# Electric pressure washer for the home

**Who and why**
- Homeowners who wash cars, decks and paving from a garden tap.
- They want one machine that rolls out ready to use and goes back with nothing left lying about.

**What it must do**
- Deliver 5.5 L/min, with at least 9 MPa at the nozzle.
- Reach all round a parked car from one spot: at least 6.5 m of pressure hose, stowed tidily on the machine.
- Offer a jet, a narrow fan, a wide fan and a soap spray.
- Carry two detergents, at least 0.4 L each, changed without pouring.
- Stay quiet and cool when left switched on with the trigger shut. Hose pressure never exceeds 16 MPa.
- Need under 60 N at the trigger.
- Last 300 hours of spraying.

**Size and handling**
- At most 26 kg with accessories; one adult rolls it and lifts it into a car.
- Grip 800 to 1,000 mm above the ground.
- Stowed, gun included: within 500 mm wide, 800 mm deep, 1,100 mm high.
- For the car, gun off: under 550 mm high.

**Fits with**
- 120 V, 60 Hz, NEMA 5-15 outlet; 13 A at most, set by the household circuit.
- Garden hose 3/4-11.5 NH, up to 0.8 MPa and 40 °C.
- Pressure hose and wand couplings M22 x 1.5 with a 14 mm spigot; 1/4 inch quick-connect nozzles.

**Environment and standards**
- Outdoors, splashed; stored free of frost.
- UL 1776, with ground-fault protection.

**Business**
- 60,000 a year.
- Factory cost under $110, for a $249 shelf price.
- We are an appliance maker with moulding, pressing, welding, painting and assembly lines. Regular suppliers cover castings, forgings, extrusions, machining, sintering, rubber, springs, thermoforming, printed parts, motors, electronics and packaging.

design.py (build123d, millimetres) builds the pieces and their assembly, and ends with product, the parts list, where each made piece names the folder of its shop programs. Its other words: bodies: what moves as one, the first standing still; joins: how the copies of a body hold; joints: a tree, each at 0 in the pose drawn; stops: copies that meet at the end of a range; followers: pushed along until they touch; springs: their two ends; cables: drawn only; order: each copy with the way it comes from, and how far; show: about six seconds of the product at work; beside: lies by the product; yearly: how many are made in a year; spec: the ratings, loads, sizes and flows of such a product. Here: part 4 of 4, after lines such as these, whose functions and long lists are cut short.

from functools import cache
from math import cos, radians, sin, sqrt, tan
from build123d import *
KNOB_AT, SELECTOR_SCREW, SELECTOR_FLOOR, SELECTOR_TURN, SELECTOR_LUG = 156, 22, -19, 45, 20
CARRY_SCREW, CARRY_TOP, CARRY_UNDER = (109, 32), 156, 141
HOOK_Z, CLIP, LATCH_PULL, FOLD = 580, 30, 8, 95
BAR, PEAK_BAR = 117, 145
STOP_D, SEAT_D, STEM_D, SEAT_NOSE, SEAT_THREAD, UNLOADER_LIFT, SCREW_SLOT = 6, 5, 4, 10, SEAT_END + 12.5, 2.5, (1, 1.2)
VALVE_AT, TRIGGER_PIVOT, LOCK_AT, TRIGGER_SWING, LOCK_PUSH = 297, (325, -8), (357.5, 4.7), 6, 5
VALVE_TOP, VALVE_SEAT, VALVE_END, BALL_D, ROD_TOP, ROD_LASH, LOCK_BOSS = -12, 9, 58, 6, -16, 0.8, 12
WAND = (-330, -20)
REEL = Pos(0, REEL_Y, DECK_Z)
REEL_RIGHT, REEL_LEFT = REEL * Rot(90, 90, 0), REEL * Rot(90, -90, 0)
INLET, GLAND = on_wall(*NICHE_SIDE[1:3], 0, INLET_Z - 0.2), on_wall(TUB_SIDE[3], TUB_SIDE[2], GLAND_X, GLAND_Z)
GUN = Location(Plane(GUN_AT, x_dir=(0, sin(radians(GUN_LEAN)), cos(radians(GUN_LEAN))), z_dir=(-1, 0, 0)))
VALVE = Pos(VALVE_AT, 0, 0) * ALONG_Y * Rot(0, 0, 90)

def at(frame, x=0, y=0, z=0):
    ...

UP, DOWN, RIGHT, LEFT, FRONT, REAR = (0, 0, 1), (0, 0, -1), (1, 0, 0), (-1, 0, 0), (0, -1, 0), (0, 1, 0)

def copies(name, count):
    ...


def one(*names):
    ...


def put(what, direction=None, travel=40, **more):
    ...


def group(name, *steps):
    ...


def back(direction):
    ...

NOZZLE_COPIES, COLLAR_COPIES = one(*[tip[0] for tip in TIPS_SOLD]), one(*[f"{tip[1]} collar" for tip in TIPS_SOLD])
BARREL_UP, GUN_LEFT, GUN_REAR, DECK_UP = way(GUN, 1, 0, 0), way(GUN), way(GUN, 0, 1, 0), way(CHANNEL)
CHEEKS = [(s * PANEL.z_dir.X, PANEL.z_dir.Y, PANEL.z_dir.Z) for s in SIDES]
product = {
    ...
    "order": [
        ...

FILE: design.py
        group("hood", put("Upper housing-1"), put("Right panel-1", CHEEKS[0], 15), put("Left panel-1", CHEEKS[1], 15), put(copies("Tank grommet", 2), UP, 15), put(one("Right tank", "Left tank"), UP, 180),
              put("Switch box-1", back(DECK_UP), 20), put(one("Switch", "Switch rocker"), DECK_UP), group("lid", put("Switch lid-1"), put("Lid grommet-1", DECK_UP, 10)), put("@lid", back(DECK_UP), 10), put(copies("Lid screw", 2), back(DECK_UP), 20),
              group("selector", put("Selector body-1"), put(copies("Port seal", 2), DECK_UP, 25), group("rotor", put("Selector rotor-1"), put("Rotor seal-1", back(DECK_UP), 10)), put("@rotor", DECK_UP, 25)),
              put("@selector", back(DECK_UP), 15), put(copies("Selector screw", 2), DECK_UP, 20), group("selector knob", put("Selector knob-1"), put("Knob clip-1", back(DECK_UP), 15)), put("@selector knob", DECK_UP, 15),
              put(one("Right suction hose", "Left suction hose", "Soap hose"), in_place="threaded"), put(copies("Hose tie", 5), in_place="tied"), put("Drain hose-1", DOWN, 25), put("Hose clamp-3", along="Drain hose-1"),
              group("lower tube", put("Lower tube-1"), put(copies("Tube insert", 2), DOWN, 25), put(copies("Tube ring", 2), DOWN, 80)), put("@lower tube", UP, 80), put(copies("Tube washer", 2), DOWN, 10), put(copies("Tube bolt", 2), DOWN, 25)),
        # The hood stands on 250 mm blocks, clear of the towers, while the soap hose is tied on its barb and the switch's leads are connected
        put("@hood", UP, 320), put("Hose tie-6", in_place="tied"), put(copies("Housing screw", 6), DOWN, 280), put(copies("Tank cap", 2), UP, 20),
        # The pipe is drawn up through the deck, and its swivelling end is screwed into the swivel just before the reel is down
        group("reel",
              group("left half", put("Reel half-2"), put("Reel shaft-1", LEFT, 60), put("Shaft nut-1", RIGHT, 70), put(copies("Swivel seal", 2), LEFT, 30), put("Swivel-1", LEFT, 35), put("Shaft clip-1", REAR, 25)),
              group("right half", put("Reel half-1"), put("Crank-1", RIGHT, 30), put("Crank screw-1", RIGHT, 120), put("Crank washer-1", LEFT, 70), put("Crank nut-1", LEFT, 70),
                    put("Crank grip-1", RIGHT, 10), put("Grip spindle-1", RIGHT, 110), put("Crank pin-1", FRONT, 40)),
              put("@left half"), group("hose", put("Pressure hose-1"), put("Union seal-2", LEFT, 15)), put("@hose", RIGHT, 70), put("@right half", RIGHT, 70), put(copies("Reel nut", 3), LEFT, 70), put(copies("Reel screw", 3), RIGHT, 85)),
        put("@reel", UP, 150), put("Carry handle-1", UP, 130), put(copies("Carry screw", 4), UP, 60),
        group("handle", put("Upper tube-1"), put("Tube end piece-1", DOWN, 15), put("Foam grip-1", along="Upper tube-1"),
              put("Nozzle rack-1", FRONT, 30), put(copies("Rack screw", 2), FRONT), put(copies("Cord hook", 2), REAR), put(copies("Rack nut", 2), REAR, 20), put(copies("Nozzle grommet", 4), FRONT, 15),
              put("Holster-1", LEFT, 15), put(copies("Holster screw", 2), LEFT, 85), put(one("Gun hook", "Wand hook"), REAR, 30), put(copies("Hook screw", 2), LEFT, 12)),
        put(copies("Pivot washer", 2), UP, 20), put("@handle", REAR, 60),
        *[step for k, out in ((1, RIGHT), (2, LEFT)) for step in (put(f"Pivot bolt-{k}", out, 65), put(f"Pivot nut-{k}", back(out), 20))],
        group("latch", put("Latch seat-1"), put("Latch spring-1", LEFT, 45), put("Latch pin-1", LEFT, 55), group("knob", put("Latch knob-1"), put("Knob insert-1", RIGHT, 20)), put("@knob", RIGHT, 35)),
        put("Latch nut-1", FRONT, 30), put("@latch", RIGHT, 25),
        *[put([n, c], FRONT, 30) for n, c in zip(NOZZLE_COPIES, COLLAR_COPIES)],
        group("gun",
              group("valve", put("Gun valve-1"), group("rod", put("Push rod-1"), put("Rod seal-1", GUN_REAR, 20)), put("@rod", back(GUN_REAR), 25), put("Valve ball-1", GUN_REAR, 50), put("Valve spring-1", GUN_REAR, 50),
                    put("Spring screw-1", GUN_REAR, 30), put("Lance-1", back(BARREL_UP), 15), group("muzzle", put("Spigot-1"), put("Gun collar-1", BARREL_UP, 55), put("Spigot seal-1", back(BARREL_UP), 20)), put("@muzzle", back(BARREL_UP), 20)),
              put("Left shell-1"), put("@valve", RIGHT, 30), put("Trigger pin-1", RIGHT, 35), group("lock", put("Trigger lock-1"), put("Lock ring-1", RIGHT, 15)), put("@lock", RIGHT, 50), put("Trigger-1", RIGHT, 30),
              put("Right shell-1", RIGHT, 30), put(copies("Gun screw", 5), RIGHT, 35),
              group("wand", put("Wand tube-1"), put("Wand fitting-1", BARREL_UP, 20), put("Wand sleeve-1", back(BARREL_UP), 310), put("Quick coupler-1", back(BARREL_UP), 20)), put("@wand", back(BARREL_UP), 25)),
        put("@gun", BARREL_UP, 650)],
    "show": [{"move": {"reel": 360}, "seconds": 1.5}, {"move": {"selector": -SELECTOR_TURN, "rocker": -12}, "seconds": 0.5}, {"move": {"trigger": TRIGGER_SWING}, "seconds": 0.4},
             {"move": {"motor": 1440}, "seconds": 1.2, "steady": True}, {"move": {"trigger": 0, "unloader": UNLOADER_LIFT}, "seconds": 0.4},
             {"move": {"latch": LATCH_PULL}, "seconds": 0.4}, {"move": {"handle": 80}, "seconds": 1.6}],
    "beside": ["Plug-1"],
    "spec": {
        "volts": 120, "watts": 1530, "grams": 23000, "size": [450, None, 985],
        "mates": [["Gun valve-1", "M22x1.5"]],
        "loads": [*[{"in": c, "bar": PEAK_BAR} for c in one("Valve block", "Pump head", "Injector", "Reel shaft", "Swivel", "Gun valve", "Lance", "Wand tube")],
                  {"on": "Carry handle-1", "newtons": 220, "way": UP, "at": at(REEL, z=CARRY_UNDER)}, {"joint": "reel", "newton_metres": 4}],
        "flows": [{"of": "water", "bar": BAR, "in": at(INLET, z=-10), "out": at(REEL_LEFT, z=42), "bore": 1.5},
                  {"of": "water", "bar": BAR, "in": at(GUN * VALVE, z=48), "out": at(GUN, WAND[0] - 20), "open": {"trigger": TRIGGER_SWING, "rod": 3, "ball": 3 - ROD_LASH}, "shut": {"trigger": 0}, "bore": 2}]},
}
